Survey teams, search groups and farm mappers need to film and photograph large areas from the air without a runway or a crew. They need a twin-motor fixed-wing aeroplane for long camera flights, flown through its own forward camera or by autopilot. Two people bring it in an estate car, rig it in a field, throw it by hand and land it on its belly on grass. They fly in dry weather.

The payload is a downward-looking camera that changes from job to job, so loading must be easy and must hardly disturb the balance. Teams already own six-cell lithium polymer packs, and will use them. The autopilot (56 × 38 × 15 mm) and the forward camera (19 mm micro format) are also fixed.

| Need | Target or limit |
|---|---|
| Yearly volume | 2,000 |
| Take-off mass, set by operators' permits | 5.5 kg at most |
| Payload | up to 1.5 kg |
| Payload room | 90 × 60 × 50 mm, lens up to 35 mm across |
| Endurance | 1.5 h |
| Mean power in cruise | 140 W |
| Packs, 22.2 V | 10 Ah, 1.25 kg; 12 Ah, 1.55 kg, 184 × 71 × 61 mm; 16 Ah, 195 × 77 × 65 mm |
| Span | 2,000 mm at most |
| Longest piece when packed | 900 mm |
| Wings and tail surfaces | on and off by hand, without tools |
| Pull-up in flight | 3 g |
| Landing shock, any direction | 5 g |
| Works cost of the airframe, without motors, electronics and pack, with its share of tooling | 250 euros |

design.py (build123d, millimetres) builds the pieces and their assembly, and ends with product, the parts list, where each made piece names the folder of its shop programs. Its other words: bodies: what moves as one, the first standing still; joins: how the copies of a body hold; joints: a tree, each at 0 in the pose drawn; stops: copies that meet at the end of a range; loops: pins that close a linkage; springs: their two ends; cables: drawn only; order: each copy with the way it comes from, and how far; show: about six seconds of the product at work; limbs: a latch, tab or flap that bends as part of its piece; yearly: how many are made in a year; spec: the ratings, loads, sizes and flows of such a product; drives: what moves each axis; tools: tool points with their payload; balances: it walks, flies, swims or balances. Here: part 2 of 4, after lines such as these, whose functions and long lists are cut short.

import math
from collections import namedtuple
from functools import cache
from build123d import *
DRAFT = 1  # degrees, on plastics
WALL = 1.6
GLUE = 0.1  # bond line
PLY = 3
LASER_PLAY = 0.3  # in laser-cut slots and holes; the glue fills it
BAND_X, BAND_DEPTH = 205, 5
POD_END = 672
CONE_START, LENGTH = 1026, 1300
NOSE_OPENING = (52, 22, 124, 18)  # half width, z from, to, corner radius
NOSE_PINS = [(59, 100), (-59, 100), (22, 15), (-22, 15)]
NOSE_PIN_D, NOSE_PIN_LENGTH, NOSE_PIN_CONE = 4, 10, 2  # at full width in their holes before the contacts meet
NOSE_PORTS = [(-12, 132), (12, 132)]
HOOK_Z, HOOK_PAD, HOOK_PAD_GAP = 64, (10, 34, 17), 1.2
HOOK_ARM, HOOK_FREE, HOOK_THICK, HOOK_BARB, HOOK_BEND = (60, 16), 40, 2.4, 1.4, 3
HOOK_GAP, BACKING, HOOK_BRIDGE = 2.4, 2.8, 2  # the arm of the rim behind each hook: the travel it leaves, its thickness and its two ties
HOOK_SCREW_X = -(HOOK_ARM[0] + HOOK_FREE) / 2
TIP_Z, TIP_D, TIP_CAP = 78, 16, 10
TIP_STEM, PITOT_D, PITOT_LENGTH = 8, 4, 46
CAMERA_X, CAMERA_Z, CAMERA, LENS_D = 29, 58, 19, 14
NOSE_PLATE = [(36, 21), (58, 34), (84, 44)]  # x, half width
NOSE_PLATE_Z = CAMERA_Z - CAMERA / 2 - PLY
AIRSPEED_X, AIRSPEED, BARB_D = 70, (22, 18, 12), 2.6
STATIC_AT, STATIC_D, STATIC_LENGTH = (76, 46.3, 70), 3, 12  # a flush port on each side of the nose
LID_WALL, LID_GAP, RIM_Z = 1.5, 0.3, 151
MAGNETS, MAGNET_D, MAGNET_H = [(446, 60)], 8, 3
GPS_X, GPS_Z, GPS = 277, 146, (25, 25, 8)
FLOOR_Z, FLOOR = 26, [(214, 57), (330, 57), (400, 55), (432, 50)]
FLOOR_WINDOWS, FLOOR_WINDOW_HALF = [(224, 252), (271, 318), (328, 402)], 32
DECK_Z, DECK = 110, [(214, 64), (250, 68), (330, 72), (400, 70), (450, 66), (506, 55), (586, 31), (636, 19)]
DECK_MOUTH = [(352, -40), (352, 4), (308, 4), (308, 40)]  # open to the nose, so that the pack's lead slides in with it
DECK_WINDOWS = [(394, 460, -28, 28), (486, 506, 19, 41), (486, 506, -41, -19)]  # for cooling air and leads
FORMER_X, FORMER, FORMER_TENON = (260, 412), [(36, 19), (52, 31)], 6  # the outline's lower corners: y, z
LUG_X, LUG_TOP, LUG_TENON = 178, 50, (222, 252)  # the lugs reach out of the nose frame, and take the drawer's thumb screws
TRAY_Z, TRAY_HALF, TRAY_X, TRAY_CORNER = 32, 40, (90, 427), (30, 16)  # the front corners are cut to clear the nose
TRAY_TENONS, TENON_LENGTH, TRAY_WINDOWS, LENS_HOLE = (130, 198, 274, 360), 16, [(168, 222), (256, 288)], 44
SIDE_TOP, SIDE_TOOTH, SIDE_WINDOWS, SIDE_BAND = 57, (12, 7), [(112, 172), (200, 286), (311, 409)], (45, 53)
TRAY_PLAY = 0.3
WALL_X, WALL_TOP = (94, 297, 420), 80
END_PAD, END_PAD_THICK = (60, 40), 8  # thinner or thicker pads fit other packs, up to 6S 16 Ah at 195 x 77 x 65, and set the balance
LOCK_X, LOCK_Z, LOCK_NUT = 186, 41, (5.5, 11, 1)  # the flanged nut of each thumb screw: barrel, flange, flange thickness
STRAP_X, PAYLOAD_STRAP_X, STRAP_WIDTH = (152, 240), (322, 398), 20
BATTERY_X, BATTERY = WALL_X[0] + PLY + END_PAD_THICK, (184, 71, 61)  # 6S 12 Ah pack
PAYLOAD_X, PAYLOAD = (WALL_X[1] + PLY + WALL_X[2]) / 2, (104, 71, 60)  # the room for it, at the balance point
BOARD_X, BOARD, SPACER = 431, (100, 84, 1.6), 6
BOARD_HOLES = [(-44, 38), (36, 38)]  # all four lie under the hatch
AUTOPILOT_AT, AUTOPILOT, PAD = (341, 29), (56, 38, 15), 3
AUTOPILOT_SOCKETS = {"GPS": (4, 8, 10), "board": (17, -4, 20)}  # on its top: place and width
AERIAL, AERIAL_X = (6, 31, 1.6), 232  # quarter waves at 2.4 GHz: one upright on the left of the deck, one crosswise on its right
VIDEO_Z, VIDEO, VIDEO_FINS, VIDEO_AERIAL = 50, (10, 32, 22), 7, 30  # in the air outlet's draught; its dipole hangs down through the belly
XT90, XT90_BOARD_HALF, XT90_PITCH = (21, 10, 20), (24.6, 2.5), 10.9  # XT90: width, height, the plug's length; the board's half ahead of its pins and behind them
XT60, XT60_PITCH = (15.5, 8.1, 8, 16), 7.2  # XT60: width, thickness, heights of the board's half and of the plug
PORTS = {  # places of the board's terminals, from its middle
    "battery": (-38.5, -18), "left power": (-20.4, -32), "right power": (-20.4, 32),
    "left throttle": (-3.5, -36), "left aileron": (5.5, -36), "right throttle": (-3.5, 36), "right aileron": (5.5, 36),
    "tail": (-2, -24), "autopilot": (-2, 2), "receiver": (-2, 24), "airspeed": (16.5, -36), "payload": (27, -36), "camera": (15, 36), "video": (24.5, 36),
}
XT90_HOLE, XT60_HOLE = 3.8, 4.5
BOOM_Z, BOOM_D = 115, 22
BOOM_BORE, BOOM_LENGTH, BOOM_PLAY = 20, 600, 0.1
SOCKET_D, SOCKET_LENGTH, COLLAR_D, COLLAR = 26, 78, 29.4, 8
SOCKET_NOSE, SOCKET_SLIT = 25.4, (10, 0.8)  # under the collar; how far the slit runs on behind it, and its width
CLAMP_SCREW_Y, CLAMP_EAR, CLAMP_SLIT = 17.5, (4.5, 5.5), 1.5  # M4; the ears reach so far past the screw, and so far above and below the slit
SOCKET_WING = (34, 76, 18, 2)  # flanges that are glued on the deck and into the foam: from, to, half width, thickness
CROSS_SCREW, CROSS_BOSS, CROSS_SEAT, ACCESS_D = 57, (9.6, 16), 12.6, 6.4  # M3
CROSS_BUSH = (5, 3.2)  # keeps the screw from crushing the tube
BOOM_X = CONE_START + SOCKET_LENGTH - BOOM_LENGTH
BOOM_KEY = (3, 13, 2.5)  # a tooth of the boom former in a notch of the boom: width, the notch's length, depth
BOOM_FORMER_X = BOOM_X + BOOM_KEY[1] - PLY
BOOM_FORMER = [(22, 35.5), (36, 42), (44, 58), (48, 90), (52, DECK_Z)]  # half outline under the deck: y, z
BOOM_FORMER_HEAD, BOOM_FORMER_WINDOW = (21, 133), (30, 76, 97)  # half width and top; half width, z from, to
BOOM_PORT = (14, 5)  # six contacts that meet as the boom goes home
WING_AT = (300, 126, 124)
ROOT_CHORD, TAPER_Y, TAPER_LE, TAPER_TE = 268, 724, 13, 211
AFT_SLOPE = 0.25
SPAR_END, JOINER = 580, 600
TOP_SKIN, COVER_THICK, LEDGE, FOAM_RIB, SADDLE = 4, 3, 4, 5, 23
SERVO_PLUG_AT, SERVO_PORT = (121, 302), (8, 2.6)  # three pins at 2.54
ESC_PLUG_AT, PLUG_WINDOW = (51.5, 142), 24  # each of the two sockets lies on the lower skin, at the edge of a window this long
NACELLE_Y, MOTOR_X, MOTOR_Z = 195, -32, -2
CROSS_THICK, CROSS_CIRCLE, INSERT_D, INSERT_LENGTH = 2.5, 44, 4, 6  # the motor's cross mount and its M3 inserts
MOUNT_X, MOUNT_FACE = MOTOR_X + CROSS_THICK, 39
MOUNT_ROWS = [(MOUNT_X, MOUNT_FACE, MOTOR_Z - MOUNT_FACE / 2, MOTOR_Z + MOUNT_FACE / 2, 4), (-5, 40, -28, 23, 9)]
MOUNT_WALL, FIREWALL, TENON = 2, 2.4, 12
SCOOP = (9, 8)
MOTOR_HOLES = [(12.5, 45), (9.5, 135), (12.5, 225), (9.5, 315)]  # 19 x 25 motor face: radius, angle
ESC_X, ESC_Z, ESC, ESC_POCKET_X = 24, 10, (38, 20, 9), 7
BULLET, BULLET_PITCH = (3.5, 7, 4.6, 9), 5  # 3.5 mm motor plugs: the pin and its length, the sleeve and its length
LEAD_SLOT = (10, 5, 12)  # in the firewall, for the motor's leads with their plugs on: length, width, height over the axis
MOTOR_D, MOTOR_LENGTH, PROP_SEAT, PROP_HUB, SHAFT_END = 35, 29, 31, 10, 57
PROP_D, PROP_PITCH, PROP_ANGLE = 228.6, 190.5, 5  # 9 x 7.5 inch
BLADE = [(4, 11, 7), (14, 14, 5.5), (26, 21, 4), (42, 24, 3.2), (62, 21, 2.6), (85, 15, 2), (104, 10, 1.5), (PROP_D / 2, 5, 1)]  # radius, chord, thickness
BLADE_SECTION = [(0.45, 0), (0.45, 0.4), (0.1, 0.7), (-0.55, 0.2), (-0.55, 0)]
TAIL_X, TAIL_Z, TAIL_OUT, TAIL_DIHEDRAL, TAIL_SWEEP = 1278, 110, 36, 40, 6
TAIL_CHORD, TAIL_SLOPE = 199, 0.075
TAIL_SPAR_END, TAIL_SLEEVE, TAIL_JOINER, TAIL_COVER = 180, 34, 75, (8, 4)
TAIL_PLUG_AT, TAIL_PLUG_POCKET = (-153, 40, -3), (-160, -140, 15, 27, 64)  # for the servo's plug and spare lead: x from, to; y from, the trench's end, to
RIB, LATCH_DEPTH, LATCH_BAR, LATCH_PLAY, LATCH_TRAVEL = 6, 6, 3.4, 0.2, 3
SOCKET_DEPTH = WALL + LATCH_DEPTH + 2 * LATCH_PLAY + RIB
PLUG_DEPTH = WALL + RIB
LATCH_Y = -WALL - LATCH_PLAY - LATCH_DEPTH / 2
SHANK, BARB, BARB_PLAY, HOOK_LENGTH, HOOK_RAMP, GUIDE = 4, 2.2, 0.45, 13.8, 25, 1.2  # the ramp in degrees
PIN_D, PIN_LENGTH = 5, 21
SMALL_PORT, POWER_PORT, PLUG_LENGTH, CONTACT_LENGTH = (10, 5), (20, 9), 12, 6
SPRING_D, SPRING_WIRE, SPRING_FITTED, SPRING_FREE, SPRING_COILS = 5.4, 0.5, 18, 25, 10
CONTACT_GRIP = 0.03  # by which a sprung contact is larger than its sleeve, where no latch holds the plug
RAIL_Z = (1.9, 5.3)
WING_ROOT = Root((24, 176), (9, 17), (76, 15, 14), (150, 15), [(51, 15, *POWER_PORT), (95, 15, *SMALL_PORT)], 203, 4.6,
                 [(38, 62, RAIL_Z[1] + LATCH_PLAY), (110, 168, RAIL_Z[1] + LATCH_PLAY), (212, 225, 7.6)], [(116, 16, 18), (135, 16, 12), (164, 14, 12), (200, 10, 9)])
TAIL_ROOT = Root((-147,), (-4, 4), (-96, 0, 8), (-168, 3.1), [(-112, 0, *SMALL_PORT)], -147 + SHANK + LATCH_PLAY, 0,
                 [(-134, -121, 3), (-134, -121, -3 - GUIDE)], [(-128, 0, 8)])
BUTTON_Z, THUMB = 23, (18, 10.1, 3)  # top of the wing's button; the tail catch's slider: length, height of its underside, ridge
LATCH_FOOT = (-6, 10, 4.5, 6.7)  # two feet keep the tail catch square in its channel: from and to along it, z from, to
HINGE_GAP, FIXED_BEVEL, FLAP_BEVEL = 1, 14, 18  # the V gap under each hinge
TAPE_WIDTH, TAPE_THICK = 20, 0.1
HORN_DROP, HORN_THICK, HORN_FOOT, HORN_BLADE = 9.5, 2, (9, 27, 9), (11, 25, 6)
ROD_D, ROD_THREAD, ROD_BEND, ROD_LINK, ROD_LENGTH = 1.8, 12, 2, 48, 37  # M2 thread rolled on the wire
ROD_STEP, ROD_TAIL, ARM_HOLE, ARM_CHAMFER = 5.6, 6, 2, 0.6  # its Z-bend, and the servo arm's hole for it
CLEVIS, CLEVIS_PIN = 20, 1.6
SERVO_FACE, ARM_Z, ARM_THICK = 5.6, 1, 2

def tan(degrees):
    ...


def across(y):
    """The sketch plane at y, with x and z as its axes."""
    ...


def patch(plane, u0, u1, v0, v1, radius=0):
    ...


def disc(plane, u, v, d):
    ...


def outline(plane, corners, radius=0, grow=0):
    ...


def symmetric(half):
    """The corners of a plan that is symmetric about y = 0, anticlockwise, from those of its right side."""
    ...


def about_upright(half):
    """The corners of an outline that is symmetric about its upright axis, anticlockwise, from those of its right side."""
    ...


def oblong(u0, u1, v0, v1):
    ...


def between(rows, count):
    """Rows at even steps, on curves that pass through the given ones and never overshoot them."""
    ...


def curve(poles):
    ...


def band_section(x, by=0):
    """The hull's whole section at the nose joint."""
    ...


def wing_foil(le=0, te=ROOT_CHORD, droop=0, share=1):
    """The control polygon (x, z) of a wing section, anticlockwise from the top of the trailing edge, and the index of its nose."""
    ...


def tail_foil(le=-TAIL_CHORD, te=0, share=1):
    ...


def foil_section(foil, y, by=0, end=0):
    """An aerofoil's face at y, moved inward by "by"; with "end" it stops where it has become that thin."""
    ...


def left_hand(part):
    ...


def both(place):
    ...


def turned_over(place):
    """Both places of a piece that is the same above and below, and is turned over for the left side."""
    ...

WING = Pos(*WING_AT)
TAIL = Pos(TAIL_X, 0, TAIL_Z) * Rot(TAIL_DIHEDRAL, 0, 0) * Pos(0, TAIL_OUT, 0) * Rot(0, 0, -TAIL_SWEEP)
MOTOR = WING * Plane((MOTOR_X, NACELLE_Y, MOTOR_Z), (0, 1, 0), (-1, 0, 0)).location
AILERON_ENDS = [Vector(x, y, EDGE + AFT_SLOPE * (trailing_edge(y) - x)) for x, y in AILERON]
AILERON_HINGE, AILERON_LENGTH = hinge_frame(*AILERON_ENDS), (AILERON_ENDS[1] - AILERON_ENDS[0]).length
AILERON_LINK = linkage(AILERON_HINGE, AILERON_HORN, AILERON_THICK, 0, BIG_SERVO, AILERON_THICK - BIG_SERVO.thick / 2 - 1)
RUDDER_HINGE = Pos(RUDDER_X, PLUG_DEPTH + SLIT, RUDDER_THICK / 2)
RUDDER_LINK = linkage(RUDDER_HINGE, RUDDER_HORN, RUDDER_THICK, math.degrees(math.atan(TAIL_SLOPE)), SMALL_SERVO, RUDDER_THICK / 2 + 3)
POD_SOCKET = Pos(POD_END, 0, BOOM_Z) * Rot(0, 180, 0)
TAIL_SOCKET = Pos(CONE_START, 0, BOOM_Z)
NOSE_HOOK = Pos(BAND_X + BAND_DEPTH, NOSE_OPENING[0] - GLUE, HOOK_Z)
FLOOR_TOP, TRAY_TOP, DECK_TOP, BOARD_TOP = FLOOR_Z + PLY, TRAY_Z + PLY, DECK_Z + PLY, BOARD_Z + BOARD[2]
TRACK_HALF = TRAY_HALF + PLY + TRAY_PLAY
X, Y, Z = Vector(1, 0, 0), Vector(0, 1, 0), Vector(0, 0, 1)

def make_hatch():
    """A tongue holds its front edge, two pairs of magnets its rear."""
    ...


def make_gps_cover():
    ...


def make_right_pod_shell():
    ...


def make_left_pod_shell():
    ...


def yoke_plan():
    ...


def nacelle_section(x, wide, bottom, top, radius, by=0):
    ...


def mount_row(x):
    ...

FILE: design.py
# ---------------------------------------------------------------- root joints
def root_tray(foil, depth):
    """A web at y = 0 with a skirt that follows the aerofoil."""
    way, lean = math.copysign(1, depth), abs(depth) * tan(0.7)
    with BuildPart() as tray:
        loft([foil_section(foil, 0), foil_section(foil, depth, lean)], ruled=True)
        loft([foil_section(foil, way * WALL, WALL, 1.2), foil_section(foil, depth, WALL - lean, 1.2 + 2 * lean)], ruled=True, mode=Mode.SUBTRACT)
    return tray.part


def web_holes(root, play):
    """Holes for the joiner, the incidence pin and the connectors. A tail frame is turned over for the left side, and has the pin's hole twice."""
    pin_x, pin_z = root.pin
    with BuildSketch(Plane.XZ) as holes:
        with Locations(root.tube[:2]):
            Circle((root.tube[2] - 2 + 0.2) / 2)
        with Locations([(pin_x, pin_z), (pin_x, -pin_z)] if root is TAIL_ROOT else [root.pin]):
            Circle((PIN_D + play) / 2)
        for x, z, wide, high in root.ports:
            with Locations((x, z)):
                Rectangle(wide + 2 * GLUE, high + 2 * GLUE)
    return holes.sketch


def button_notches(root, through):
    """The slots in the skirt in which the latch's buttons run; their ends are its stops."""
    z0, z1 = (-20, 20) if through else (root.hook_z[1] - 3, 30)
    with BuildPart() as notch:
        extrude(patch(across(-WALL), root.post, root.post + LATCH_BAR + LATCH_TRAVEL, z0, z1), SOCKET_DEPTH + 30, dir=-Y, taper=-0.6)
    return notch.part


def socket_frame(foil, root, through):
    z0, z1 = root.hook_z
    seat = root.post + LATCH_BAR + SPRING_FITTED
    with BuildPart() as frame:
        add(root_tray(foil, -SOCKET_DEPTH))
        # Guides of latch and spring, and the spring's seat; the rib is glued down on them
        high = SOCKET_DEPTH - RIB - WALL
        for x0, x1, z in root.guides:
            extrude(patch(across(-WALL), x0, x1, z, z + GUIDE), high, dir=-Y, taper=0.6)
        extrude(patch(across(-WALL), seat, seat + GUIDE + 0.2, root.spring_z - 3.6, root.spring_z + 3.6), high, dir=-Y, taper=0.6)
        extrude(web_holes(root, 0.2), WALL, dir=-Y, mode=Mode.SUBTRACT)
        for x in root.hooks:
            extrude(patch(across(0), x - 0.3, x + SHANK + BARB + 0.3, z0 - 0.3, z1 + 0.3), WALL, dir=-Y, mode=Mode.SUBTRACT)
        add(button_notches(root, through), mode=Mode.SUBTRACT)
    return frame.part


def barb_windows(root):
    """The windows in the web through which the mould forms the back of each barb."""
    (z0, z1), reach = root.hook_z, WALL + LATCH_DEPTH + BARB_PLAY
    with BuildPart() as windows:
        for x in root.hooks:
            extrude(patch(across(-reach), x + SHANK, x + SHANK + BARB + 0.2, z0 - 0.2, z1 + 0.2), reach + WALL + GLUE, dir=Y, taper=-0.6)
    return windows.part


def plug_frame(foil, root):
    z0, z1 = root.hook_z
    with BuildPart() as frame:
        add(root_tray(foil, PLUG_DEPTH))
        for x in root.hooks:
            extrude(patch(across(0), x, x + SHANK + BARB, z0, z1), HOOK_LENGTH, dir=-Y, taper=0.6)
            edge, long = x + SHANK + BARB, HOOK_LENGTH - WALL - LATCH_DEPTH - BARB_PLAY - 0.5
            ramp = [(edge - long * tan(HOOK_RAMP), -HOOK_LENGTH), (edge, -HOOK_LENGTH), (edge, long - HOOK_LENGTH)]
            extrude(outline(Plane.XY.offset(z0), ramp), z1 - z0, dir=Z, mode=Mode.SUBTRACT)
        add(barb_windows(root), mode=Mode.SUBTRACT)
        extrude(web_holes(root, GLUE), WALL, dir=Y, mode=Mode.SUBTRACT)
    return frame.part


@cache
def make_right_pod_root_frame():
    return socket_frame(wing_foil(), WING_ROOT, False)


def make_left_pod_root_frame():
    return left_hand(make_right_pod_root_frame())


@cache
def make_right_wing_root_frame():
    return plug_frame(wing_foil(), WING_ROOT)


def make_left_wing_root_frame():
    return left_hand(make_right_wing_root_frame())


def make_cone_root_frame():
    return socket_frame(tail_foil(), TAIL_ROOT, True)


def make_tail_root_frame():
    return plug_frame(tail_foil(), TAIL_ROOT)


def root_rib(foil, root):
    """Lies flat, with the aerofoil's x and z as its x and y."""
    z0, z1 = root.hook_z
    with BuildPart() as rib:
        with BuildSketch():
            add(foil_section(foil, 0, WALL + 2 * GLUE, 5).rotate(Axis.X, -90))
            for x, z, d in [(*root.tube[:2], root.tube[2] + LASER_PLAY), (*root.pin, PIN_D + LASER_PLAY + GLUE), *root.holes]:
                with Locations((x, z)):
                    Circle(d / 2, mode=Mode.SUBTRACT)
            if root is TAIL_ROOT:  # the pin's hole is open to the upper edge
                with Locations(root.pin):
                    Rectangle(PIN_D + LASER_PLAY + GLUE, PIN_D, align=(Align.CENTER, Align.MIN), mode=Mode.SUBTRACT)
            for x, z, wide, high in root.ports:
                with Locations((x, z)):
                    Rectangle(wide + LASER_PLAY + GLUE, high + LASER_PLAY + GLUE, mode=Mode.SUBTRACT)
            with Locations([(x + (SHANK + BARB) / 2, (z0 + z1) / 2) for x in root.hooks]):
                Rectangle(SHANK + BARB + 1, z1 - z0 + 1, mode=Mode.SUBTRACT)
        extrude(amount=RIB / 2, both=True)
    return rib.part


def make_wing_rib():
    return root_rib(wing_foil(), WING_ROOT)


def make_tail_rib():
    return root_rib(tail_foil(), TAIL_ROOT)


def latch(bars):
    with BuildSketch(Plane.XZ) as profile:
        for x0, x1, z0, z1 in bars:
            with Locations(((x0 + x1) / 2, (z0 + z1) / 2)):
                Rectangle(x1 - x0, z1 - z0)
    with BuildPart() as bar:
        extrude(profile.sketch, LATCH_DEPTH / 2, both=True)
    return bar.part


def make_wing_latch():
    """One bar with a tooth behind each of the two hooks, and the button."""
    teeth = [x + SHANK + LATCH_PLAY for x in WING_ROOT.hooks]
    post = WING_ROOT.post
    return latch([(teeth[0], post + LATCH_BAR, *RAIL_Z), (post, post + LATCH_BAR, RAIL_Z[0], BUTTON_Z), *[(x, x + LATCH_BAR, RAIL_Z[0], WING_ROOT.hook_z[1]) for x in teeth]])


def make_tail_latch():
    """A post behind the hook, with a foot above and below it, and a thumb slider on each face of the frame."""
    post, (long, high, ridge) = TAIL_ROOT.post, THUMB
    x0, top = post - LATCH_TRAVEL, high + WALL
    middle = x0 + long / 2
    sliders = [bar for side in (1, -1) for bar in ((x0, x0 + long, *sorted((side * high, side * top))), (middle - 1.5, middle + 1.5, *sorted((side * high, side * (top + ridge)))))]
    heel, toe, z0, z1 = LATCH_FOOT
    feet = [(post + heel, post + toe, *sorted((side * z0, side * z1))) for side in (1, -1)]
    return latch([(post, post + LATCH_BAR, -top, top), *feet, *sliders])


def make_latch_spring():
    return tube(SPRING_D, SPRING_D - 2 * SPRING_WIRE, SPRING_FITTED)


# ---------------------------------------------------------------- other mouldings
def band_ring(way):
    """A channel round the nose opening: its web lies on the foam, and it is open toward the seam at x = 0."""
    half, z0, z1, radius = NOSE_OPENING
    back, floor = way * BAND_DEPTH, way * (BAND_DEPTH - WALL)
    with BuildPart() as ring:
        loft([band_section(back, -0.3), band_section(0, -0.2)], ruled=True)
        loft([band_section(floor, WALL - 0.3), band_section(0, WALL - 0.4)], ruled=True, mode=Mode.SUBTRACT)
        extrude(patch(Plane.YZ.offset(floor), -half - WALL, half + WALL, z0 - WALL, z1 + WALL, radius + WALL), -floor, taper=DRAFT)
        for y, z in NOSE_PORTS:
            extrude(patch(Plane.YZ.offset(floor), y - SMALL_PORT[0] / 2 - 1.4, y + SMALL_PORT[0] / 2 + 1.4, z - SMALL_PORT[1] / 2 - 1.4, z + SMALL_PORT[1] / 2 + 1.4), -floor, taper=DRAFT)
            extrude(patch(Plane.YZ.offset(back), y - SMALL_PORT[0] / 2 - 0.05, y + SMALL_PORT[0] / 2 + 0.05, z - SMALL_PORT[1] / 2 - 0.05, z + SMALL_PORT[1] / 2 + 0.05), -back, taper=-DRAFT, mode=Mode.SUBTRACT)
        extrude(patch(Plane.YZ.offset(back), -half, half, z0, z1, radius), -back, taper=-DRAFT, mode=Mode.SUBTRACT)
    return ring.part


def make_nose_frame():
    with BuildPart() as frame:
        add(band_ring(1))
        for y, z in NOSE_PINS:
            extrude(disc(Plane.YZ.offset(BAND_DEPTH - WALL), y, z, NOSE_PIN_D + 3), WALL - BAND_DEPTH, taper=DRAFT)
            extrude(disc(Plane.YZ, y, z, NOSE_PIN_D + 0.1), BAND_DEPTH, mode=Mode.SUBTRACT)
            extrude(disc(Plane.YZ, y, z, NOSE_PIN_D + 1.5), 0.7, taper=45, mode=Mode.SUBTRACT)
    return frame.part


def hook_backing():
    """In the hook's frame: the arm of the rim to which the hook is screwed, and against which its travel ends."""
    face, half, back = -HOOK_THICK - HOOK_GAP, HOOK_ARM[1] / 2 + 0.6, Plane.YZ.offset(-2 * BAND_DEPTH)
    with BuildPart() as arm:
        extrude(patch(back, face - BACKING, face, -half - HOOK_BRIDGE, half + HOOK_BRIDGE), 2 * BAND_DEPTH - HOOK_ARM[0], taper=0.5)
        tied = [(face - BACKING, -half - HOOK_BRIDGE), (1, -half - HOOK_BRIDGE), (1, -half), (face, -half)]
        extrude(outline(back, tied + [(y, -z) for y, z in tied[::-1]]), BAND_DEPTH, dir=X, taper=0.5)
    return arm.part


def make_nose_rim():
    with BuildPart() as arm:
        add(hook_backing())
        extrude(patch(Plane.YZ.offset(HOOK_SCREW_X + 1.6), -12, 0, -1.6, 1.6), -HOOK_ARM[1], taper=-0.5, mode=Mode.SUBTRACT)  # the screw's slot
    with BuildPart() as rim:
        add(band_ring(-1))
        straight = NOSE_PIN_LENGTH - NOSE_PIN_CONE
        for y, z in NOSE_PINS:
            extrude(disc(Plane.YZ.offset(WALL - BAND_DEPTH), y, z, NOSE_PIN_D), BAND_DEPTH - WALL + straight, taper=0.5)
            extrude(disc(Plane.YZ.offset(straight), y, z, NOSE_PIN_D - 0.2), NOSE_PIN_CONE, taper=30)
        with Locations([Pos(-BAND_X, 0, 0) * place for place in turned_over(NOSE_HOOK)]):
            add(arm.part)
    return rim.part


def make_nose_hook():
    """A leaf with a press pad, whose front end is screwed to the rim and glued to the foam. Its origin is where the barb bears on the back of the nose frame."""
    (pad_long, pad_high, pad_out), (arm_long, arm_high) = HOOK_PAD, HOOK_ARM
    pad_end = -2 * BAND_DEPTH - HOOK_PAD_GAP
    pad = (pad_end - pad_long, pad_end, -pad_high / 2, pad_high / 2)
    with BuildPart() as hook:
        leaf = [(-arm_long, -HOOK_THICK), (5, -HOOK_THICK), (5, -1.2), (1, HOOK_BARB + GLUE), (GLUE, HOOK_BARB + GLUE), (GLUE, 0), (-arm_long, 0)]
        extrude(outline(Plane.XY, leaf), arm_high / 2, both=True)
        extrude(patch(across(-HOOK_THICK), *pad, 3), pad_out + HOOK_THICK, dir=Y, taper=DRAFT)
        extrude(patch(across(-HOOK_THICK), pad[0] + 1.8, pad[1] - 1.8, pad[2] + 1.8, pad[3] - 1.8, 1.2), pad_out + HOOK_THICK - 1.8, dir=Y, taper=DRAFT, mode=Mode.SUBTRACT)
        # A boss and two ribs stand on the rim's arm
        inner = across(-HOOK_THICK)
        extrude(disc(inner, HOOK_SCREW_X, 0, 7.4), HOOK_GAP + 1, dir=-Y, taper=DRAFT)
        for z in (-6.5, 6.5):
            extrude(patch(inner, 0.5 - arm_long, -HOOK_FREE, z - WALL / 2, z + WALL / 2), HOOK_GAP + 1, dir=-Y, taper=DRAFT)
        add(hook_backing(), mode=Mode.SUBTRACT)
        with Locations(Pos(HOOK_SCREW_X, 0, 0) * Rot(-90, 0, 0)):
            CounterSinkHole(1.6, 3.36, 8, 90)
    return hook.part


def make_nose_tip():
    """Holds the pitot tube; along z, from the very tip."""
    with BuildPart() as tip:
        with BuildSketch(Plane.XZ):
            with BuildLine():
                RadiusArc((3.5, 0), (TIP_D / 2, TIP_CAP), -15)
                Polyline((TIP_D / 2, TIP_CAP), (TIP_D / 2 - WALL, TIP_CAP), (TIP_D / 2 - 2.4, 5), (TIP_STEM / 2 + 0.1, 5), (TIP_STEM / 2 - 0.1, 22),
                         (PITOT_D / 2 + 0.25, 22), (PITOT_D / 2 + 0.02, 0), (3.5, 0))
            make_face()
        revolve(axis=Axis.Z)
    return tip.part


def make_boom_socket():
    """Half of a socket; two of them, face to face, take one end of the boom. Their noses stand apart, so that the collar closes them on it."""
    start, end, half, thick = SOCKET_WING
    bore, (boss_d, boss_top), (slit_end, slit) = (BOOM_D + BOOM_PLAY) / 2, CROSS_BOSS, SOCKET_SLIT
    with BuildPart() as socket:
        with BuildSketch():
            Polygon((-COLLAR, 0), (SOCKET_LENGTH, 0), (SOCKET_LENGTH, SOCKET_D / 2 - 0.3), (SOCKET_LENGTH - 0.3, SOCKET_D / 2), (0.3, SOCKET_D / 2), (0, SOCKET_NOSE / 2),
                    (0.6 - COLLAR, SOCKET_NOSE / 2), (0.2 - COLLAR, SOCKET_NOSE / 2 - 0.4), align=None)
        revolve(axis=Axis.X, revolution_arc=180)
        extrude(patch(Plane.XY, start, end, -half, half, 2), thick)
        extrude(disc(Plane.XY, CROSS_SCREW, 0, boss_d + 0.4), boss_top, taper=0.7)
        with BuildSketch():
            Polygon((-COLLAR - 1, 0), (SOCKET_LENGTH + 1, 0), (SOCKET_LENGTH + 1, bore), (0.7 - COLLAR, bore), (-COLLAR - 1, bore + 1.2), align=None)
        revolve(axis=Axis.X, mode=Mode.SUBTRACT)
        extrude(patch(Plane.XY, -COLLAR - 1, slit_end, -half, half), slit / 2, mode=Mode.SUBTRACT)
        # The pocket takes either the screw's head or its nut
        with BuildSketch(Plane.XY.offset(CROSS_SEAT)):
            with Locations((CROSS_SCREW, 0)):
                RegularPolygon(2.85, 6, major_radius=False)
        extrude(amount=boss_top - CROSS_SEAT, mode=Mode.SUBTRACT)
        extrude(disc(Plane.XY, CROSS_SCREW, 0, 3.3), boss_top, mode=Mode.SUBTRACT)
        # A peg and a hole locate the halves on each other
        extrude(disc(Plane.XY, start + 6, half - 2.6, 1.9), -1.6)
        extrude(disc(Plane.XY, start + 6, 2.6 - half, 2.1), thick, mode=Mode.SUBTRACT)
    return socket.part


def motor_holes():
    return [(r * math.cos(math.radians(a)), r * math.sin(math.radians(a))) for r, a in MOTOR_HOLES]


def cross_holes():
    half = CROSS_CIRCLE / math.sqrt(8)
    return symmetric([(-half, half), (half, half)])


def mount_scoop():
    """A notch in the mount's upper front edge lets in cooling air."""
    wide, long = SCOOP
    with BuildPart() as scoop:
        extrude(patch(Plane.YZ.offset(MOUNT_X + long), -wide / 2, wide / 2, MOUNT_ROWS[0][3] - 3, 30), -long, taper=-DRAFT)
    return scoop.part


def make_motor_mount():
    lip, face = MOUNT_ROWS[1][0], Plane((MOUNT_X, 0, MOTOR_Z), (0, 1, 0), (1, 0, 0))
    with BuildPart() as mount:
        loft([nacelle_section(*row) for row in MOUNT_ROWS])
        loft([nacelle_section(*mount_row(x), MOUNT_WALL) for x in (MOUNT_X + FIREWALL, lip)], mode=Mode.SUBTRACT)
        for y, z in cross_holes():
            extrude(disc(face.offset(FIREWALL), y, z, INSERT_D + 3.6), INSERT_LENGTH + 1.5 - FIREWALL, taper=DRAFT)
            extrude(disc(face, y, z, INSERT_D), INSERT_LENGTH + 1.5, mode=Mode.SUBTRACT)
        with BuildSketch(face):
            Circle(7)  # for the shaft's end and cooling air
            with Locations((0, LEAD_SLOT[2])):
                SlotOverall(*LEAD_SLOT[:2])
        extrude(amount=FIREWALL, mode=Mode.SUBTRACT)
        add(mount_scoop(), mode=Mode.SUBTRACT)
    return mount.part


def make_horn():
    """Its origin lies on the flap's underside, straight above the eye."""
    (foot0, foot1, wide), (blade0, blade1, deep) = HORN_FOOT, HORN_BLADE
    with BuildPart() as horn:
        with BuildSketch(Plane.XZ):
            Polygon((-1.6, 2.2 - HORN_DROP), (1, -2.5 - HORN_DROP), (foot1 - 1, -1.5), (blade1, 0), (blade1, deep), (blade0, deep), (blade0, 0), (foot0, -1.5), align=None)
            with Locations((0, -HORN_DROP)):
                Circle(2.7)
                Circle(CLEVIS_PIN / 2 + 0.1, mode=Mode.SUBTRACT)
        extrude(amount=HORN_THICK / 2, both=True)
        extrude(patch(Plane.XZ, foot0, foot1, -1.5, 0), wide / 2, both=True, taper=DRAFT)
    return horn.part


def make_pushrod():
    """Along x from the step of its Z-bend, which points up."""
    with BuildPart() as rod:
        with BuildLine(Plane.XZ) as path:
            FilletPolyline((-ROD_TAIL, ROD_STEP), (0, ROD_STEP), (0, 0), (ROD_LENGTH - ROD_THREAD, 0), radius=ROD_BEND)
        sweep(disc(Plane.YZ.offset(-ROD_TAIL), 0, ROD_STEP, ROD_D), path.wire())
        extrude(disc(Plane.YZ.offset(ROD_LENGTH), 0, 0, 2), -ROD_THREAD)
    return rod.part


# ---------------------------------------------------------------- plywood frame
def mortises(*oblongs):
    """The slots for tenons, each given as x from, to, y from, to."""
    with BuildSketch() as slots:
        for x0, x1, y0, y1 in oblongs:
            with Locations(((x0 + x1) / 2, (y0 + y1) / 2)):
                Rectangle(abs(x1 - x0) + LASER_PLAY, abs(y1 - y0) + LASER_PLAY)
    return slots.sketch


def board_holes():
    return [(BOARD_X + x, y) for x, y in symmetric(BOARD_HOLES)]


def former_tenon():
    middle = (TRAY_HALF + TRAY_PLAY + FORMER[-1][0]) / 2
    return middle - FORMER_TENON / 2, middle + FORMER_TENON / 2


def make_floor():
    """The drawer slides on it."""
    edge = FLOOR[0][1] + 2
    with BuildPart() as floor:
        with BuildSketch():
            Polygon(*symmetric(FLOOR), align=None)
            for side in (1, -1):
                add(mortises(*[(x, x + PLY, side * (TRAY_HALF + TRAY_PLAY), side * edge) for x in FORMER_X], (*LUG_TENON, side * TRACK_HALF, side * (TRACK_HALF + PLY))), mode=Mode.SUBTRACT)
            for x0, x1 in FLOOR_WINDOWS:
                add(patch(Plane.XY, x0, x1, -FLOOR_WINDOW_HALF, FLOOR_WINDOW_HALF, 8), mode=Mode.SUBTRACT)
        extrude(amount=PLY)
    return floor.part


def make_deck():
    """Its two prongs run aft on either side of the boom, to the flanges of the boom's socket."""
    (y0, y1), front, slot, head = former_tenon(), DECK[0][0] - 1, SOCKET_D / 2 + LASER_PLAY, BOOM_FORMER_HEAD[0]
    with BuildPart() as deck:
        with BuildSketch():
            Polygon(*symmetric(DECK), align=None)
            Polygon((front, DECK_MOUTH[0][1]), *DECK_MOUTH, (front, DECK_MOUTH[-1][1]), align=None, mode=Mode.SUBTRACT)
            Polygon(*oblong(BOOM_X - 0.5, POD_END, -slot, slot), align=None, mode=Mode.SUBTRACT)
            add(mortises(*[(x, x + PLY, side * y0, side * y1) for x in FORMER_X for side in (1, -1)], (BOOM_FORMER_X, BOOM_FORMER_X + PLY, -head, head)), mode=Mode.SUBTRACT)
            with Locations(board_holes()):
                Circle(1.7, mode=Mode.SUBTRACT)
            for window in DECK_WINDOWS:
                add(patch(Plane.XY, *window, 6), mode=Mode.SUBTRACT)
        extrude(amount=PLY)
    return deck.part


def make_former():
    """A U that carries the floor from the deck. The drawer's sides run between its legs, under two shoulders; x and y are the pod's y and z."""
    (y0, y1), outer, inner, shoulder = former_tenon(), FORMER[-1][0], TRAY_HALF + TRAY_PLAY, SIDE_TOP + TRAY_PLAY
    half = [*FORMER, (outer, DECK_Z), (y1, DECK_Z), (y1, DECK_TOP), (y0, DECK_TOP), (y0, DECK_Z), (inner, DECK_Z),
            (inner, shoulder), (TRACK_HALF, shoulder), (TRACK_HALF, FLOOR_TOP), (inner, FLOOR_TOP), (inner, FLOOR_Z)]
    with BuildPart() as former:
        with BuildSketch():
            Polygon(*about_upright(half), align=None)
        extrude(amount=PLY)
    return former.part


def make_boom_former():
    """Holds the boom's front end, well ahead of its socket."""
    (head, top), (half, z0, z1), (key, _, deep) = BOOM_FORMER_HEAD, BOOM_FORMER_WINDOW, BOOM_KEY
    with BuildPart() as former:
        with BuildSketch():
            Polygon(*about_upright([*BOOM_FORMER, (head, DECK_Z), (head, top - 10), (head - 10, top)]), align=None)
            add(patch(Plane.XY, -half, half, z0, z1, 8), mode=Mode.SUBTRACT)
            with Locations((0, BOOM_Z)):
                Circle((BOOM_D + LASER_PLAY) / 2, mode=Mode.SUBTRACT)
            with Locations((0, BOOM_Z + BOOM_D / 2)):
                Rectangle(key, 2 * deep)
        extrude(amount=PLY)
    return former.part


def make_tray_lug():
    """x and y are the pod's x and z."""
    x0, x1 = LUG_TENON
    with BuildPart() as lug:
        with BuildSketch():
            Polygon((LUG_X, FLOOR_TOP + 4), (LUG_X + 4, FLOOR_TOP), (x0, FLOOR_TOP), (x0, FLOOR_Z), (x1, FLOOR_Z), (x1, FLOOR_TOP), (FORMER_X[0], FLOOR_TOP),
                    (FORMER_X[0], LUG_TOP), (LUG_X + 4, LUG_TOP), (LUG_X, LUG_TOP - 4), align=None)
            with Locations((LOCK_X, LOCK_Z)):
                Circle(2.2, mode=Mode.SUBTRACT)
        extrude(amount=PLY / 2, both=True)
    return lug.part


def make_battery_tray():
    """The drawer's bottom."""
    (front, rear), (long, wide) = TRAY_X, TRAY_CORNER
    with BuildPart() as tray:
        with BuildSketch():
            Polygon(*symmetric([(front, TRAY_HALF - wide), (front + long, TRAY_HALF), (rear, TRAY_HALF)]), align=None)
            with Locations([(x, 0) for x in TRAY_TENONS]):
                Rectangle(TENON_LENGTH, 2 * (TRAY_HALF + PLY))
            add(mortises(*[(x, x + PLY, -TENON_LENGTH, TENON_LENGTH) for x in WALL_X]), mode=Mode.SUBTRACT)
            with Locations([(x, side * (BATTERY[1] / 2 + 4.6)) for x in STRAP_X + PAYLOAD_STRAP_X for side in (-1, 1)]):  # notches for the straps
                RectangleRounded(STRAP_WIDTH + 2, 10, 1, mode=Mode.SUBTRACT)
            for x0, x1 in TRAY_WINDOWS:
                add(patch(Plane.XY, x0, x1, -LENS_HOLE / 2, LENS_HOLE / 2, 8), mode=Mode.SUBTRACT)
            with Locations((PAYLOAD_X, 0)):
                Circle(LENS_HOLE / 2, mode=Mode.SUBTRACT)
        extrude(amount=PLY)
    return tray.part


def make_tray_side():
    """Its tooth meets the front former when the drawer is home; x and y are the pod's x and z."""
    (front, rear), (long, high), (tooth, rise), stop = TRAY_X, TRAY_CORNER, SIDE_TOOTH, FORMER_X[0]
    with BuildPart() as side:
        with BuildSketch():
            Polygon((front, FLOOR_TOP + high - 2), (front + long, FLOOR_TOP), (rear - 3, FLOOR_TOP), (rear, FLOOR_TOP + 3), (rear, SIDE_TOP - 2), (rear - 2, SIDE_TOP), (stop, SIDE_TOP),
                    (stop, SIDE_TOP + rise), (stop - tooth, SIDE_TOP + rise), (stop - tooth - rise, SIDE_TOP), (front, SIDE_TOP), align=None)
            add(mortises(*[(x - TENON_LENGTH / 2, x + TENON_LENGTH / 2, TRAY_Z, TRAY_TOP) for x in TRAY_TENONS], *[(x, x + PLY, *SIDE_BAND) for x in WALL_X]), mode=Mode.SUBTRACT)
            for x0, x1 in SIDE_WINDOWS:
                add(patch(Plane.XY, x0, x1, *SIDE_BAND, 3), mode=Mode.SUBTRACT)
            with Locations((LOCK_X, LOCK_Z)):
                Circle((LOCK_NUT[0] + GLUE) / 2, mode=Mode.SUBTRACT)
        extrude(amount=PLY / 2, both=True)
    return side.part

def make_tray_wall():
    """Tenoned into the drawer's bottom and sides; x and y are the pod's y and z."""
    z0, z1 = SIDE_BAND
    half = [(TENON_LENGTH, TRAY_Z), (TENON_LENGTH, TRAY_TOP), (TRAY_HALF - 3, TRAY_TOP), (TRAY_HALF, TRAY_TOP + 3), (TRAY_HALF, z0), (TRAY_HALF + PLY, z0), (TRAY_HALF + PLY, z1), (TRAY_HALF, z1),
            (TRAY_HALF, SIDE_TOP), (END_PAD[0] / 2, WALL_TOP)]
    with BuildPart() as wall:
        with BuildSketch():
            Polygon(*about_upright(half), align=None)
        extrude(amount=PLY)
    return wall.part


def make_tail_yoke():
    """Ties the inner ends of the two tail sleeves together, so that they don't lever in the foam."""
    end = (TAIL * Pos(TAIL_ROOT.tube[0], -WALL - TAIL_SLEEVE, 0)).position
    start = math.hypot(end.Y, end.Z - TAIL_Z) - 0.6
    with BuildPart() as yoke:
        with BuildSketch():
            Polygon(*yoke_plan(), align=None)
            for angle in (TAIL_DIHEDRAL, 180 - TAIL_DIHEDRAL):
                with Locations(Pos(0, TAIL_Z) * Rot(0, 0, angle) * Pos(start, 0)):
                    Rectangle(TAIL_SLEEVE, TAIL_ROOT.tube[2] + 2 * GLUE, align=(Align.MIN, Align.CENTER), mode=Mode.SUBTRACT)
        extrude(amount=RIB)
    return yoke.part


def make_nose_plate():
    with BuildPart() as plate:
        with BuildSketch():
            Polygon(*symmetric(NOSE_PLATE), align=None)
            with Locations((AIRSPEED_X, -22), (AIRSPEED_X, 22)):
                SlotOverall(18, 10, mode=Mode.SUBTRACT)
        extrude(amount=PLY)
    return plate.part


def make_power_board():
    with BuildPart() as board:
        with BuildSketch():
            Rectangle(*BOARD[:2])
            with Locations(symmetric(BOARD_HOLES)):
                Circle(1.6, mode=Mode.SUBTRACT)
            with Locations(PORTS["battery"]):
                with GridLocations(0, XT90_PITCH, 1, 2):
                    Circle(XT90_HOLE / 2, mode=Mode.SUBTRACT)
            with Locations(PORTS["left power"], PORTS["right power"]):
                with GridLocations(XT60_PITCH, 0, 2, 1):
                    Circle(XT60_HOLE / 2, mode=Mode.SUBTRACT)
        extrude(amount=BOARD[2])
    return board.part


# ---------------------------------------------------------------- bought parts
def tube(d, bore, length, lead=0):
    with BuildPart() as stock:
        with BuildSketch():
            Circle(d / 2)
            if bore:
                Circle(bore / 2, mode=Mode.SUBTRACT)
        extrude(amount=length)
        if lead:
            chamfer([face.outer_wire().edge() for face in stock.faces().filter_by(Plane.XY)], lead)
    return stock.part


def make_boom():
    """Along z from its front end; the notch points up, along -x."""
    key, long, _ = BOOM_KEY
    with BuildPart() as boom:
        add(tube(BOOM_D, BOOM_BORE, BOOM_LENGTH, 0.4))
        for x in (POD_END - CROSS_SCREW, CONE_START + CROSS_SCREW):
            extrude(disc(Plane.YZ, 0, x - BOOM_X, 3.2), BOOM_D, both=True, mode=Mode.SUBTRACT)
        extrude(patch(Plane.YZ, -(key + LASER_PLAY) / 2, (key + LASER_PLAY) / 2, -1, long), -BOOM_D, mode=Mode.SUBTRACT)
    return boom.part


def make_boom_bush():
    """Its ends are rounded to the boom's bore."""
    with BuildPart() as bush:
        add(Pos(0, 0, -BOOM_BORE / 2) * tube(*CROSS_BUSH, BOOM_BORE))
        extrude(disc(Plane.YZ, 0, 0, BOOM_BORE - GLUE), BOOM_BORE, both=True, mode=Mode.INTERSECT)
    return bush.part


def make_boom_clamp():
    """Along x, with its slit toward +y; the lower ear is tapped M4."""
    past, half = CLAMP_EAR
    with BuildPart() as clamp:
        with BuildSketch(Plane.YZ):
            Circle(COLLAR_D / 2)
            Rectangle(CLAMP_SCREW_Y + past, 2 * half, align=(Align.MIN, Align.CENTER))
            Circle(SOCKET_NOSE / 2, mode=Mode.SUBTRACT)
            Rectangle(COLLAR_D, CLAMP_SLIT, align=(Align.MIN, Align.CENTER), mode=Mode.SUBTRACT)
        extrude(amount=COLLAR / 2, both=True)
        extrude(disc(Plane.XY, 0, CLAMP_SCREW_Y, 4.3), half, mode=Mode.SUBTRACT)
        extrude(disc(Plane.XY, 0, CLAMP_SCREW_Y, 4), -half, mode=Mode.SUBTRACT)
    return clamp.part


def make_cap_screw(length, d=3):
    head, key = {3: (5.5, 2.5), 4: (7, 3)}[d]
    with BuildPart() as screw:
        Cylinder(head / 2, d, align=(Align.CENTER, Align.CENTER, Align.MIN))
        Cylinder(d / 2, length, align=(Align.CENTER, Align.CENTER, Align.MAX))
        with BuildSketch(Plane.XY.offset(d)):
            RegularPolygon(key / 2, 6, major_radius=False)
        extrude(amount=-0.55 * d, mode=Mode.SUBTRACT)
    return screw.part


def make_thumb_screw():
    with BuildPart() as screw:
        add(tube(12, 0, 3.5, 0.4))
        Cylinder(2, 2 * PLY + 1, align=(Align.CENTER, Align.CENTER, Align.MAX))
    return screw.part


def make_flanged_nut():
    """Its flange lies under z = 0."""
    barrel, flange, thick = LOCK_NUT
    with BuildPart() as nut:
        add(tube(barrel, 4, PLY))
        add(Pos(0, 0, -thick) * tube(flange, 4, thick))
    return nut.part


def make_countersunk_screw(length):
    with BuildPart() as screw:
        with BuildSketch(Plane.XZ):
            Polygon((0, -length), (1.5, -length), (1.5, -1.86), (3.36, 0), (0, 0), align=None)
        revolve(axis=Axis.Z)
        with BuildSketch():
            RegularPolygon(1, 6, major_radius=False)
        extrude(amount=-1.1, mode=Mode.SUBTRACT)
    return screw.part


def make_insert():
    with BuildPart() as insert:
        with BuildSketch():
            Circle(INSERT_D / 2)
            Circle(1.5, mode=Mode.SUBTRACT)
        extrude(amount=-INSERT_LENGTH)
    return insert.part


def make_standoff():
    with BuildPart() as standoff:
        with BuildSketch():
            RegularPolygon(2.75, 6, major_radius=False)
        extrude(amount=SPACER)
        extrude(disc(Plane.XY, 0, 0, 3), -6)
        extrude(disc(Plane.XY.offset(SPACER), 0, 0, 3), -4.5, mode=Mode.SUBTRACT)
    return standoff.part


def make_cross_mount():
    """For the 19 x 25 motor face, with four holes on a 44 circle; z points forward from its back."""
    with BuildPart() as cross:
        with BuildSketch():
            for angle in (45, 135):
                SlotCenterToCenter(CROSS_CIRCLE, 7.6, rotation=angle)
                SlotCenterToCenter(25, 10, rotation=angle)
            Circle(4.5, mode=Mode.SUBTRACT)
            with Locations(cross_holes()):
                Circle(1.7, mode=Mode.SUBTRACT)
        extrude(amount=CROSS_THICK)
        with Locations([Pos(x, y) * Rot(180, 0, 0) for x, y in motor_holes()]):
            CounterSinkHole(1.6, 3.36, CROSS_THICK, 90)
    return cross.part


def make_nut(d, flats, high, collar=0):
    with BuildPart() as nut:
        with BuildSketch():
            RegularPolygon(flats / 2, 6, major_radius=False)
        extrude(amount=high)
        if collar:
            extrude(disc(Plane.XY.offset(high), 0, 0, flats - 0.6), collar, taper=20)
        Cylinder(d / 2, 30, mode=Mode.SUBTRACT)
    return nut.part


@cache
def make_motor_stator():
    """Base with the 19 x 25 face, bearing tube, and a 28 x 14 stator of 12 wound teeth; z points forward."""
    with BuildPart() as stator:
        extrude(disc(Plane.XY, 0, 0, MOTOR_D - 3), 6, taper=-14)
        extrude(disc(Plane.XY, 0, 0, 13), 25)
        with BuildSketch(Plane.XY.offset(10)):
            with PolarLocations(10, 12):
                Rectangle(8, 1.8)
            with PolarLocations(13.3, 12):
                Rectangle(1, 5.4)
        extrude(amount=14)
        with BuildSketch(Plane.XY.offset(8)):
            with PolarLocations(10.2, 12):
                RectangleRounded(4.6, 3.8, 1)
        extrude(amount=17.5)
        with BuildSketch():
            Circle(2.52)
            with Locations(motor_holes()):
                Circle(1.5)
            with Locations((0, 12.5), (0, -12.5)):
                SlotOverall(9, 4)
        extrude(amount=6, mode=Mode.SUBTRACT)
        Cylinder(2.52, 60, mode=Mode.SUBTRACT)
    return stator.part


def make_motor_rotor():
    """Bell with 14 magnets, shaft with its circlip, and the M6 propeller adapter."""
    r = MOTOR_D / 2
    with BuildPart() as rotor:
        with BuildSketch(Plane.XZ):
            Polygon((0, -2.5), (2.5, -2.5), (2.5, -0.8), (4, -0.8), (4, -0.1), (2.5, -0.1), (2.5, 25.1), (4, 25.1), (4, 26.5), (r - 1.3, 26.5), (r - 1.3, 6.6), (r, 6.6), (r, MOTOR_LENGTH - 2),
                    (r - 3, MOTOR_LENGTH), (8, MOTOR_LENGTH), (8, PROP_SEAT), (3, PROP_SEAT), (3, SHAFT_END - 0.5), (2.5, SHAFT_END), (0, SHAFT_END), align=None)
        revolve(axis=Axis.Z)
        with BuildSketch(Plane.XY.offset(10)):
            with PolarLocations(r - 2.2, 14):
                Rectangle(2, 5.2)
        extrude(amount=14)
        with BuildSketch(Plane.XY.offset(26)):
            with PolarLocations(11.5, 6):
                SlotOverall(8, 4.4, rotation=90)
        extrude(amount=4, mode=Mode.SUBTRACT)
    return rotor.part


@cache
def make_right_propeller():
    """Turns clockwise, seen from the front."""
    sections = []
    for radius, chord, thick in between(BLADE, 16):
        angle = math.atan(PROP_PITCH / (2 * math.pi * math.hypot(radius, 18))) * math.tanh(radius / 18)
        plane = Plane((radius, 0, PROP_HUB / 2), (0, -math.cos(angle), math.sin(angle)), (1, 0, 0))
        sides = [[plane.from_local_coords((f * chord, side * h * thick)) for f, h in BLADE_SECTION] for side in (1, -1)]
        sections.append(Face(Wire([curve(poles) for poles in sides])))
    with BuildPart() as blade:
        loft(sections)
    with BuildPart() as propeller:
        extrude(disc(Plane.XY, 0, 0, 17), PROP_HUB)
        with PolarLocations(0, 2):
            add(blade.part)
        Cylinder(3.05, 30, mode=Mode.SUBTRACT)
    return propeller.part


def make_left_propeller():
    return left_hand(make_right_propeller())


def make_servo_case(servo):
    """z is the output's axis, from the top of the gear case."""
    r = servo.thick / 2
    middle = r - servo.length / 2
    with BuildPart() as case:
        extrude(patch(Plane.XY.offset(-4), r - servo.length, r, -r, r, 1), 4 - servo.height)
        with BuildSketch():
            Circle(r)
            with Locations((-r, 0)):
                Circle(3)
        extrude(amount=-4)
        with BuildSketch(Plane.XY.offset(-8)):
            with Locations((middle, 0)):
                Rectangle(servo.tabs, servo.thick - 1)
                with GridLocations(servo.tabs - 4.4, 0, 2, 1):
                    Circle(1, mode=Mode.SUBTRACT)
        extrude(amount=-2)
        extrude(disc(Plane.XY, 0, 0, 4.9), -5, mode=Mode.SUBTRACT)
    return case.part


def make_servo_arm(servo):
    with BuildPart() as arm:
        extrude(disc(Plane.XY.offset(-4.9), 0, 0, 4.8), 8.6)
        extrude(disc(Plane.XY.offset(GLUE), 0, 0, 7), ARM_Z + ARM_THICK - GLUE)
        with BuildSketch(Plane.XY.offset(ARM_Z)):
            Polygon((0, -3), (servo.arm, -2.3), (servo.arm, 2.3), (0, 3), align=None)
            with Locations((servo.arm, 0)):
                Circle(2.6)
                Circle(ARM_HOLE / 2, mode=Mode.SUBTRACT)
        extrude(amount=ARM_THICK)
        chamfer(arm.edges().filter_by(GeomType.CIRCLE).filter_by(lambda edge: abs(edge.radius - ARM_HOLE / 2) < 0.01), ARM_CHAMFER)
    return arm.part


def make_clevis():
    """Its origin is the axis of its pin."""
    with BuildPart() as clevis:
        extrude(disc(Plane.YZ.offset(-CLEVIS), 0, 0, 4.4), 11)
        with BuildSketch():
            SlotCenterToCenter(9, 4.2)
        add(Pos(-4.5, 0, 0) * extrude(amount=2.5, both=True, mode=Mode.PRIVATE))
        extrude(patch(Plane.XY, -7, 3, -3, 3), HORN_THICK / 2 + 0.15, both=True, mode=Mode.SUBTRACT)
        extrude(disc(Plane.YZ.offset(-CLEVIS), 0, 0, 2), 12, mode=Mode.SUBTRACT)
        Cylinder(CLEVIS_PIN / 2, 6, mode=Mode.SUBTRACT)
    return clevis.part


def contacts(port):
    """Place and diameter of a connector's contacts."""
    return {POWER_PORT: [(-6.5, 3.5), (-1, 3.5), (4, 1), (7, 1)], SMALL_PORT: [(x, 0.8) for x in (-3, -1, 1, 3)], BOOM_PORT: [(x, 0.8) for x in (-5, -3, -1, 1, 3, 5)],
            SERVO_PORT: [(x, 0.7) for x in (-2.54, 0, 2.54)]}[port]


def contact_holes(port, latched=True):
    """Each has a funnel. The sprung sleeves of the signal contacts float 0.2 in theirs, and are not drawn"""
    with BuildPart() as holes:
        for x, d in contacts(port):
            hole = d + (0.05 if port == POWER_PORT else 0.4) if latched else d - CONTACT_GRIP
            extrude(disc(Plane.XY, x, 0, hole), -CONTACT_LENGTH - 1)
            extrude(disc(Plane.XY, x, 0, hole + 0.7), -0.6, taper=31)
    return holes.part


def make_socket(port, latched=True):
    with BuildPart() as socket:
        extrude(patch(Plane.XY, -port[0] / 2, port[0] / 2, -port[1] / 2, port[1] / 2, 0.5), -SOCKET_DEPTH)
        add(contact_holes(port, latched), mode=Mode.SUBTRACT)
    return socket.part


def make_plug(port):
    with BuildPart() as plug:
        extrude(patch(Plane.XY, -port[0] / 2, port[0] / 2, -port[1] / 2, port[1] / 2, 0.5), PLUG_LENGTH)
        for x, d in contacts(port):
            extrude(disc(Plane.XY, x, 0, d), 0.5 - CONTACT_LENGTH)
            extrude(disc(Plane.XY.offset(0.5 - CONTACT_LENGTH), x, 0, d), -0.5, taper=25)
    return plug.part


def make_tail_lead_socket():
    """A round insert for the boom's front end, with a keyway toward +y; its contacts stand level with those of the plug on the deck."""
    key, _, deep = BOOM_KEY
    with BuildPart() as socket:
        with Locations((0, BOOM_Z - DECK_TOP - BOOM_PORT[1] / 2)):
            Cylinder(BOOM_BORE / 2 - GLUE, SOCKET_DEPTH, align=(Align.CENTER, Align.CENTER, Align.MAX))
        extrude(patch(Plane.XY, -(key + LASER_PLAY) / 2, (key + LASER_PLAY) / 2, BOOM_D / 2 - deep - 1, BOOM_D), -SOCKET_DEPTH, mode=Mode.SUBTRACT)
        add(contact_holes(BOOM_PORT), mode=Mode.SUBTRACT)
    return socket.part


def make_xt90(plug):
    """The halves meet at x = 0. The pack's half lies ahead and is female, so that nothing live is bare; the other has two pins bent down into the board."""
    (wide, high, long), (ahead, behind) = XT90, XT90_BOARD_HALF
    shell = about_upright([(wide / 2, 0), (wide / 2, high - 3), (wide / 2 - 3, high)])
    with BuildPart() as half:
        extrude(outline(Plane.YZ, shell), long if plug else ahead + behind, dir=-X if plug else X)
        for y in (-XT90_PITCH / 2, XT90_PITCH / 2):
            extrude(disc(Plane.YZ, y, high / 2, 4.5 + CONTACT_GRIP * (not plug)), -10, mode=Mode.SUBTRACT if plug else Mode.ADD)
            if not plug:
                extrude(disc(Plane.XY, ahead, y, XT90_HOLE - 0.2), -BOARD[2] - 1.5)
    return half.part


def make_xt60(plug):
    """The board's half stands on z = 0, and the plug on it."""
    wide, thick, low, high = XT60
    shell = symmetric([(-wide / 2, thick / 2 - 2.5), (2.5 - wide / 2, thick / 2), (wide / 2, thick / 2)])
    with BuildPart() as half:
        extrude(outline(Plane.XY.offset(low * plug), shell), high if plug else low, dir=Z)
        for x in (-XT60_PITCH / 2, XT60_PITCH / 2):
            extrude(disc(Plane.XY.offset(low), x, 0, 3.5 + CONTACT_GRIP * plug), 1 - low, mode=Mode.ADD if plug else Mode.SUBTRACT)
            if not plug:
                extrude(disc(Plane.XY, x, 0, XT60_HOLE - 0.2), -BOARD[2] - 1.5)
    return half.part


def make_speed_controller():
    """Its front end has three sockets for the motor's plugs."""
    with BuildPart() as controller:
        add(make_unit(ESC))
        for k in (-1, 0, 1):
            extrude(disc(Plane.YZ.offset(-ESC[0] / 2), k * BULLET_PITCH, ESC[2] / 2, BULLET[0]), BULLET[1] + 0.5, mode=Mode.SUBTRACT)
    return controller.part


def make_motor_plug():
    pin, long, sleeve, sleeve_long = BULLET
    with BuildPart() as plug:
        extrude(disc(Plane.YZ, 0, 0, pin + CONTACT_GRIP), long)
        extrude(disc(Plane.YZ, 0, 0, sleeve), -sleeve_long)
    return plug.part


def make_unit(size, radius=1.5):
    """A cased or sleeved unit that stands on z = 0."""
    with BuildPart() as unit:
        Box(*size, align=(Align.CENTER, Align.CENTER, Align.MIN))
        fillet(unit.edges().filter_by(Axis.X), radius)
    return unit.part


def make_video_transmitter():
    """Its back lies on x = 0 and its foot on z = 0; the fins stand aft, and the dipole hangs down."""
    thick, wide, high = VIDEO
    with BuildPart() as transmitter:
        extrude(patch(Plane.YZ, -wide / 2, wide / 2, 0, high, 1), thick)
        with BuildSketch(Plane.YZ.offset(thick)):
            with Locations((0, high / 2)):
                with GridLocations(4, 0, 8, 1):
                    Rectangle(1, high - 2)
        extrude(amount=VIDEO_FINS)
        extrude(disc(Plane.XY, thick - 3, 0, 4), -VIDEO_AERIAL)
    return transmitter.part


def make_airspeed_sensor():
    """The front barb takes the pitot's hose, and the tee on the rear one those of both static ports."""
    tee_x, tee_z = STATIC_AT[0] - AIRSPEED_X, STATIC_AT[2] - NOSE_PLATE_Z - PLY
    with BuildPart() as sensor:
        add(make_unit(AIRSPEED))
        extrude(disc(Plane.XY, -tee_x, 0, BARB_D), AIRSPEED[2] + 4)
        extrude(disc(Plane.XY, tee_x, 0, BARB_D - 0.4), tee_z)
        extrude(disc(Plane.XZ, tee_x, tee_z, BARB_D), AIRSPEED[1] / 2, both=True)
    return sensor.part


def make_autopilot():
    long, wide, high = AUTOPILOT
    with BuildPart() as autopilot:
        extrude(patch(Plane.XY, -long / 2, long / 2, -wide / 2, wide / 2, 4), high)
        chamfer(autopilot.edges().group_by(Axis.Z)[-1], 1.5)
        for x, y, port in AUTOPILOT_SOCKETS.values():  # keyed sockets
            extrude(patch(Plane.XY.offset(high), x - 2.2, x + 2.2, y - port / 2, y + port / 2), -4, mode=Mode.SUBTRACT)
    return autopilot.part


def make_gps():
    with BuildPart() as gps:
        extrude(patch(Plane.XY, -GPS[0] / 2, GPS[0] / 2, -GPS[1] / 2, GPS[1] / 2, 1), GPS[2] / 2)
        extrude(patch(Plane.XY, -9, 9, -9, 9, 2), GPS[2])
    return gps.part


def make_camera():
    """The 19 mm micro format; its origin is the foot of the lens."""
    with BuildPart() as camera:
        extrude(patch(Plane.YZ, -CAMERA / 2, CAMERA / 2, -CAMERA / 2, CAMERA / 2, 2), 16)
        extrude(disc(Plane.YZ, 0, 0, LENS_D - 2), -10)
        extrude(disc(Plane.YZ.offset(-10), 0, 0, LENS_D), -6)
    return camera.part


def make_strap(wide, high):
    """Closed round the drawer's bottom and a load of this width and height."""
    high += PLY
    with BuildPart() as strap:
        with BuildSketch(Plane.YZ):
            with Locations((0, high / 2)):
                RectangleRounded(wide + 2, high + 2, 1.4)
                RectangleRounded(wide, high, 0.4, mode=Mode.SUBTRACT)
        extrude(amount=STRAP_WIDTH / 2, both=True)
    return strap.part


def make_tape(length, slope):
    """In the hinge's frame: one strip on the upper skin, which falls aft by "slope", and one folded into the V, stuck to it in the gap."""
    half, fixed, flap = TAPE_WIDTH / 2, tan(FIXED_BEVEL), tan(FLAP_BEVEL)
    front, rear = -HINGE_GAP / (1 + slope * fixed), HINGE_GAP / (1 - slope * flap)
    legs = [(-HINGE_GAP - half * fixed, -half), (front, -slope * front), (rear, -slope * rear), (HINGE_GAP + half * flap, -half)]
    lining = [(x - math.copysign(TAPE_THICK, x), z - TAPE_THICK * (z > -half)) for x, z in legs]
    with BuildPart() as tape:
        with BuildSketch(Plane.XZ):
            Polygon((-half, slope * half), (half, -slope * half), (half, TAPE_THICK - slope * half), (-half, TAPE_THICK + slope * half), align=None)
            Polygon(*lining, *legs[::-1], align=None)
        extrude(amount=length / 2 - 2, both=True)
    return tape.part


# ---------------------------------------------------------------- the aircraft
ALONG_X, ALONG_Y, UPRIGHT, DOWN = Rot(0, 90, 0), Rot(-90, 0, 0), Rot(90, 0, 0), Rot(180, 0, 0)
NACELLE = WING * Pos(0, NACELLE_Y, 0)
MOTORS = [Pos(0, -2 * MOTOR.position.Y, 0) * MOTOR, MOTOR]
SOCKETS = [POD_SOCKET, TAIL_SOCKET]
NOSE_CONNECTORS = [Plane((BAND_X, y, z), Y, -X).location for y, z in NOSE_PORTS]
NOSE_PULL = BAND_X - TRAY_X[0] + 15
CLAMPS = [Pos(x, 0, BOOM_Z) for x in (POD_END + COLLAR / 2 + GLUE, CONE_START - COLLAR / 2 - GLUE)]
TAIL_CONNECTOR = Plane((BOOM_X, 0, DECK_TOP + BOOM_PORT[1] / 2), -Y, -X).location
BATTERY_CONNECTOR = Pos(BOARD_X - XT90_BOARD_HALF[0], 0, BOARD_TOP) * Pos(*PORTS["battery"])
WING_CONNECTORS = [Pos(BOARD_X, 0, BOARD_TOP) * Pos(*PORTS[f"{side} power"]) * Rot(0, 0, 180) for side in ("left", "right")]
ESC_CONNECTOR = Pos(*ESC_PLUG_AT, COVER_THICK + POWER_PORT[1] / 2) * ALONG_Y
SERVO_CONNECTOR = Pos(*SERVO_PLUG_AT, COVER_THICK + SERVO_PORT[1] / 2) * ALONG_Y
HOOK_FOOT = -HOOK_THICK - HOOK_GAP - BACKING + (-2 * BAND_DEPTH - HOOK_SCREW_X - 3.2) * tan(0.5)  # the back of the rim's arm, under the nut
AERIALS = [Pos(AERIAL_X, DECK_MOUTH[0][1], DECK_Z + 11) * Rot(-90, 0, 0), Pos(AERIAL_X, DECK_MOUTH[-1][1] + 6, DECK_TOP)]
PLUG_STOP = JOINER / 2 - WING_AT[1] + 0.5
TAPE_TILT = {"aileron": Plane(AILERON_ENDS[0], AILERON_ENDS[1] - AILERON_ENDS[0], (AFT_SLOPE, AFT_SLOPE * (ROOT_CHORD - TAPER_TE) / TAPER_Y, 1)).location * Rot(0, 0, -90),
             "ruddervator": RUDDER_HINGE * Rot(0, math.degrees(math.atan(TAIL_SLOPE)), 0)}
AILERON_SLOPE = math.tan(math.acos(Plane(TAPE_TILT["aileron"]).z_dir.dot(Plane(AILERON_HINGE).z_dir)))


def bulkhead(x, z=0):
    """The place of a panel that stands across the pod."""
    return Plane((x, 0, z), Y, X).location


def on_root(place, spot, y=0):
    """A place on a root joint, with z pointing along the span."""
    return place * Pos(spot[0], y, spot[1]) * ALONG_Y


def spring_place(place, root):
    return place * Pos(root.post + LATCH_BAR, LATCH_Y, root.spring_z) * ALONG_X


def links(part):
    """The four places of a part of the linkages: left and right aileron, left and right ruddervator."""
    return both(WING * getattr(AILERON_LINK, part)) + both(TAIL * getattr(RUDDER_LINK, part))


if __name__ == "__main__":
    wing_rib, tail_rib, small_plug, small_socket = make_wing_rib(), make_tail_rib(), make_plug(SMALL_PORT), make_socket(SMALL_PORT)
    rib_ys = (RIB / 2 - SOCKET_DEPTH, WALL + RIB / 2)
    small_ports = both(on_root(WING, WING_ROOT.ports[1])) + both(on_root(TAIL, TAIL_ROOT.ports[0])) + NOSE_CONNECTORS
    power_ports, controller_ports = both(on_root(WING, WING_ROOT.ports[0])), both(WING * ESC_CONNECTOR)
    servo_ports = both(WING * SERVO_CONNECTOR) + both(TAIL * Pos(*TAIL_PLUG_AT) * UPRIGHT)
    pad_xs = [x for front, rear in zip(WALL_X, WALL_X[1:]) for x in (front + PLY + END_PAD_THICK / 2, rear - END_PAD_THICK / 2)]

    def copies(part, places):
        return [place * part for place in places]

    assembly = Compound(children=[
        make_right_pod_shell(),  # Right pod shell-1
        make_left_pod_shell(),  # Left pod shell-1
        make_hatch(),  # Hatch-1
        make_gps_cover(),  # GPS cover-1
        *copies(tube(MAGNET_D, 0, MAGNET_H), [Pos(x, y, z) for z in (RIM_Z - MAGNET_H, RIM_Z + GLUE) for x, y in symmetric(MAGNETS)]),  # Magnet
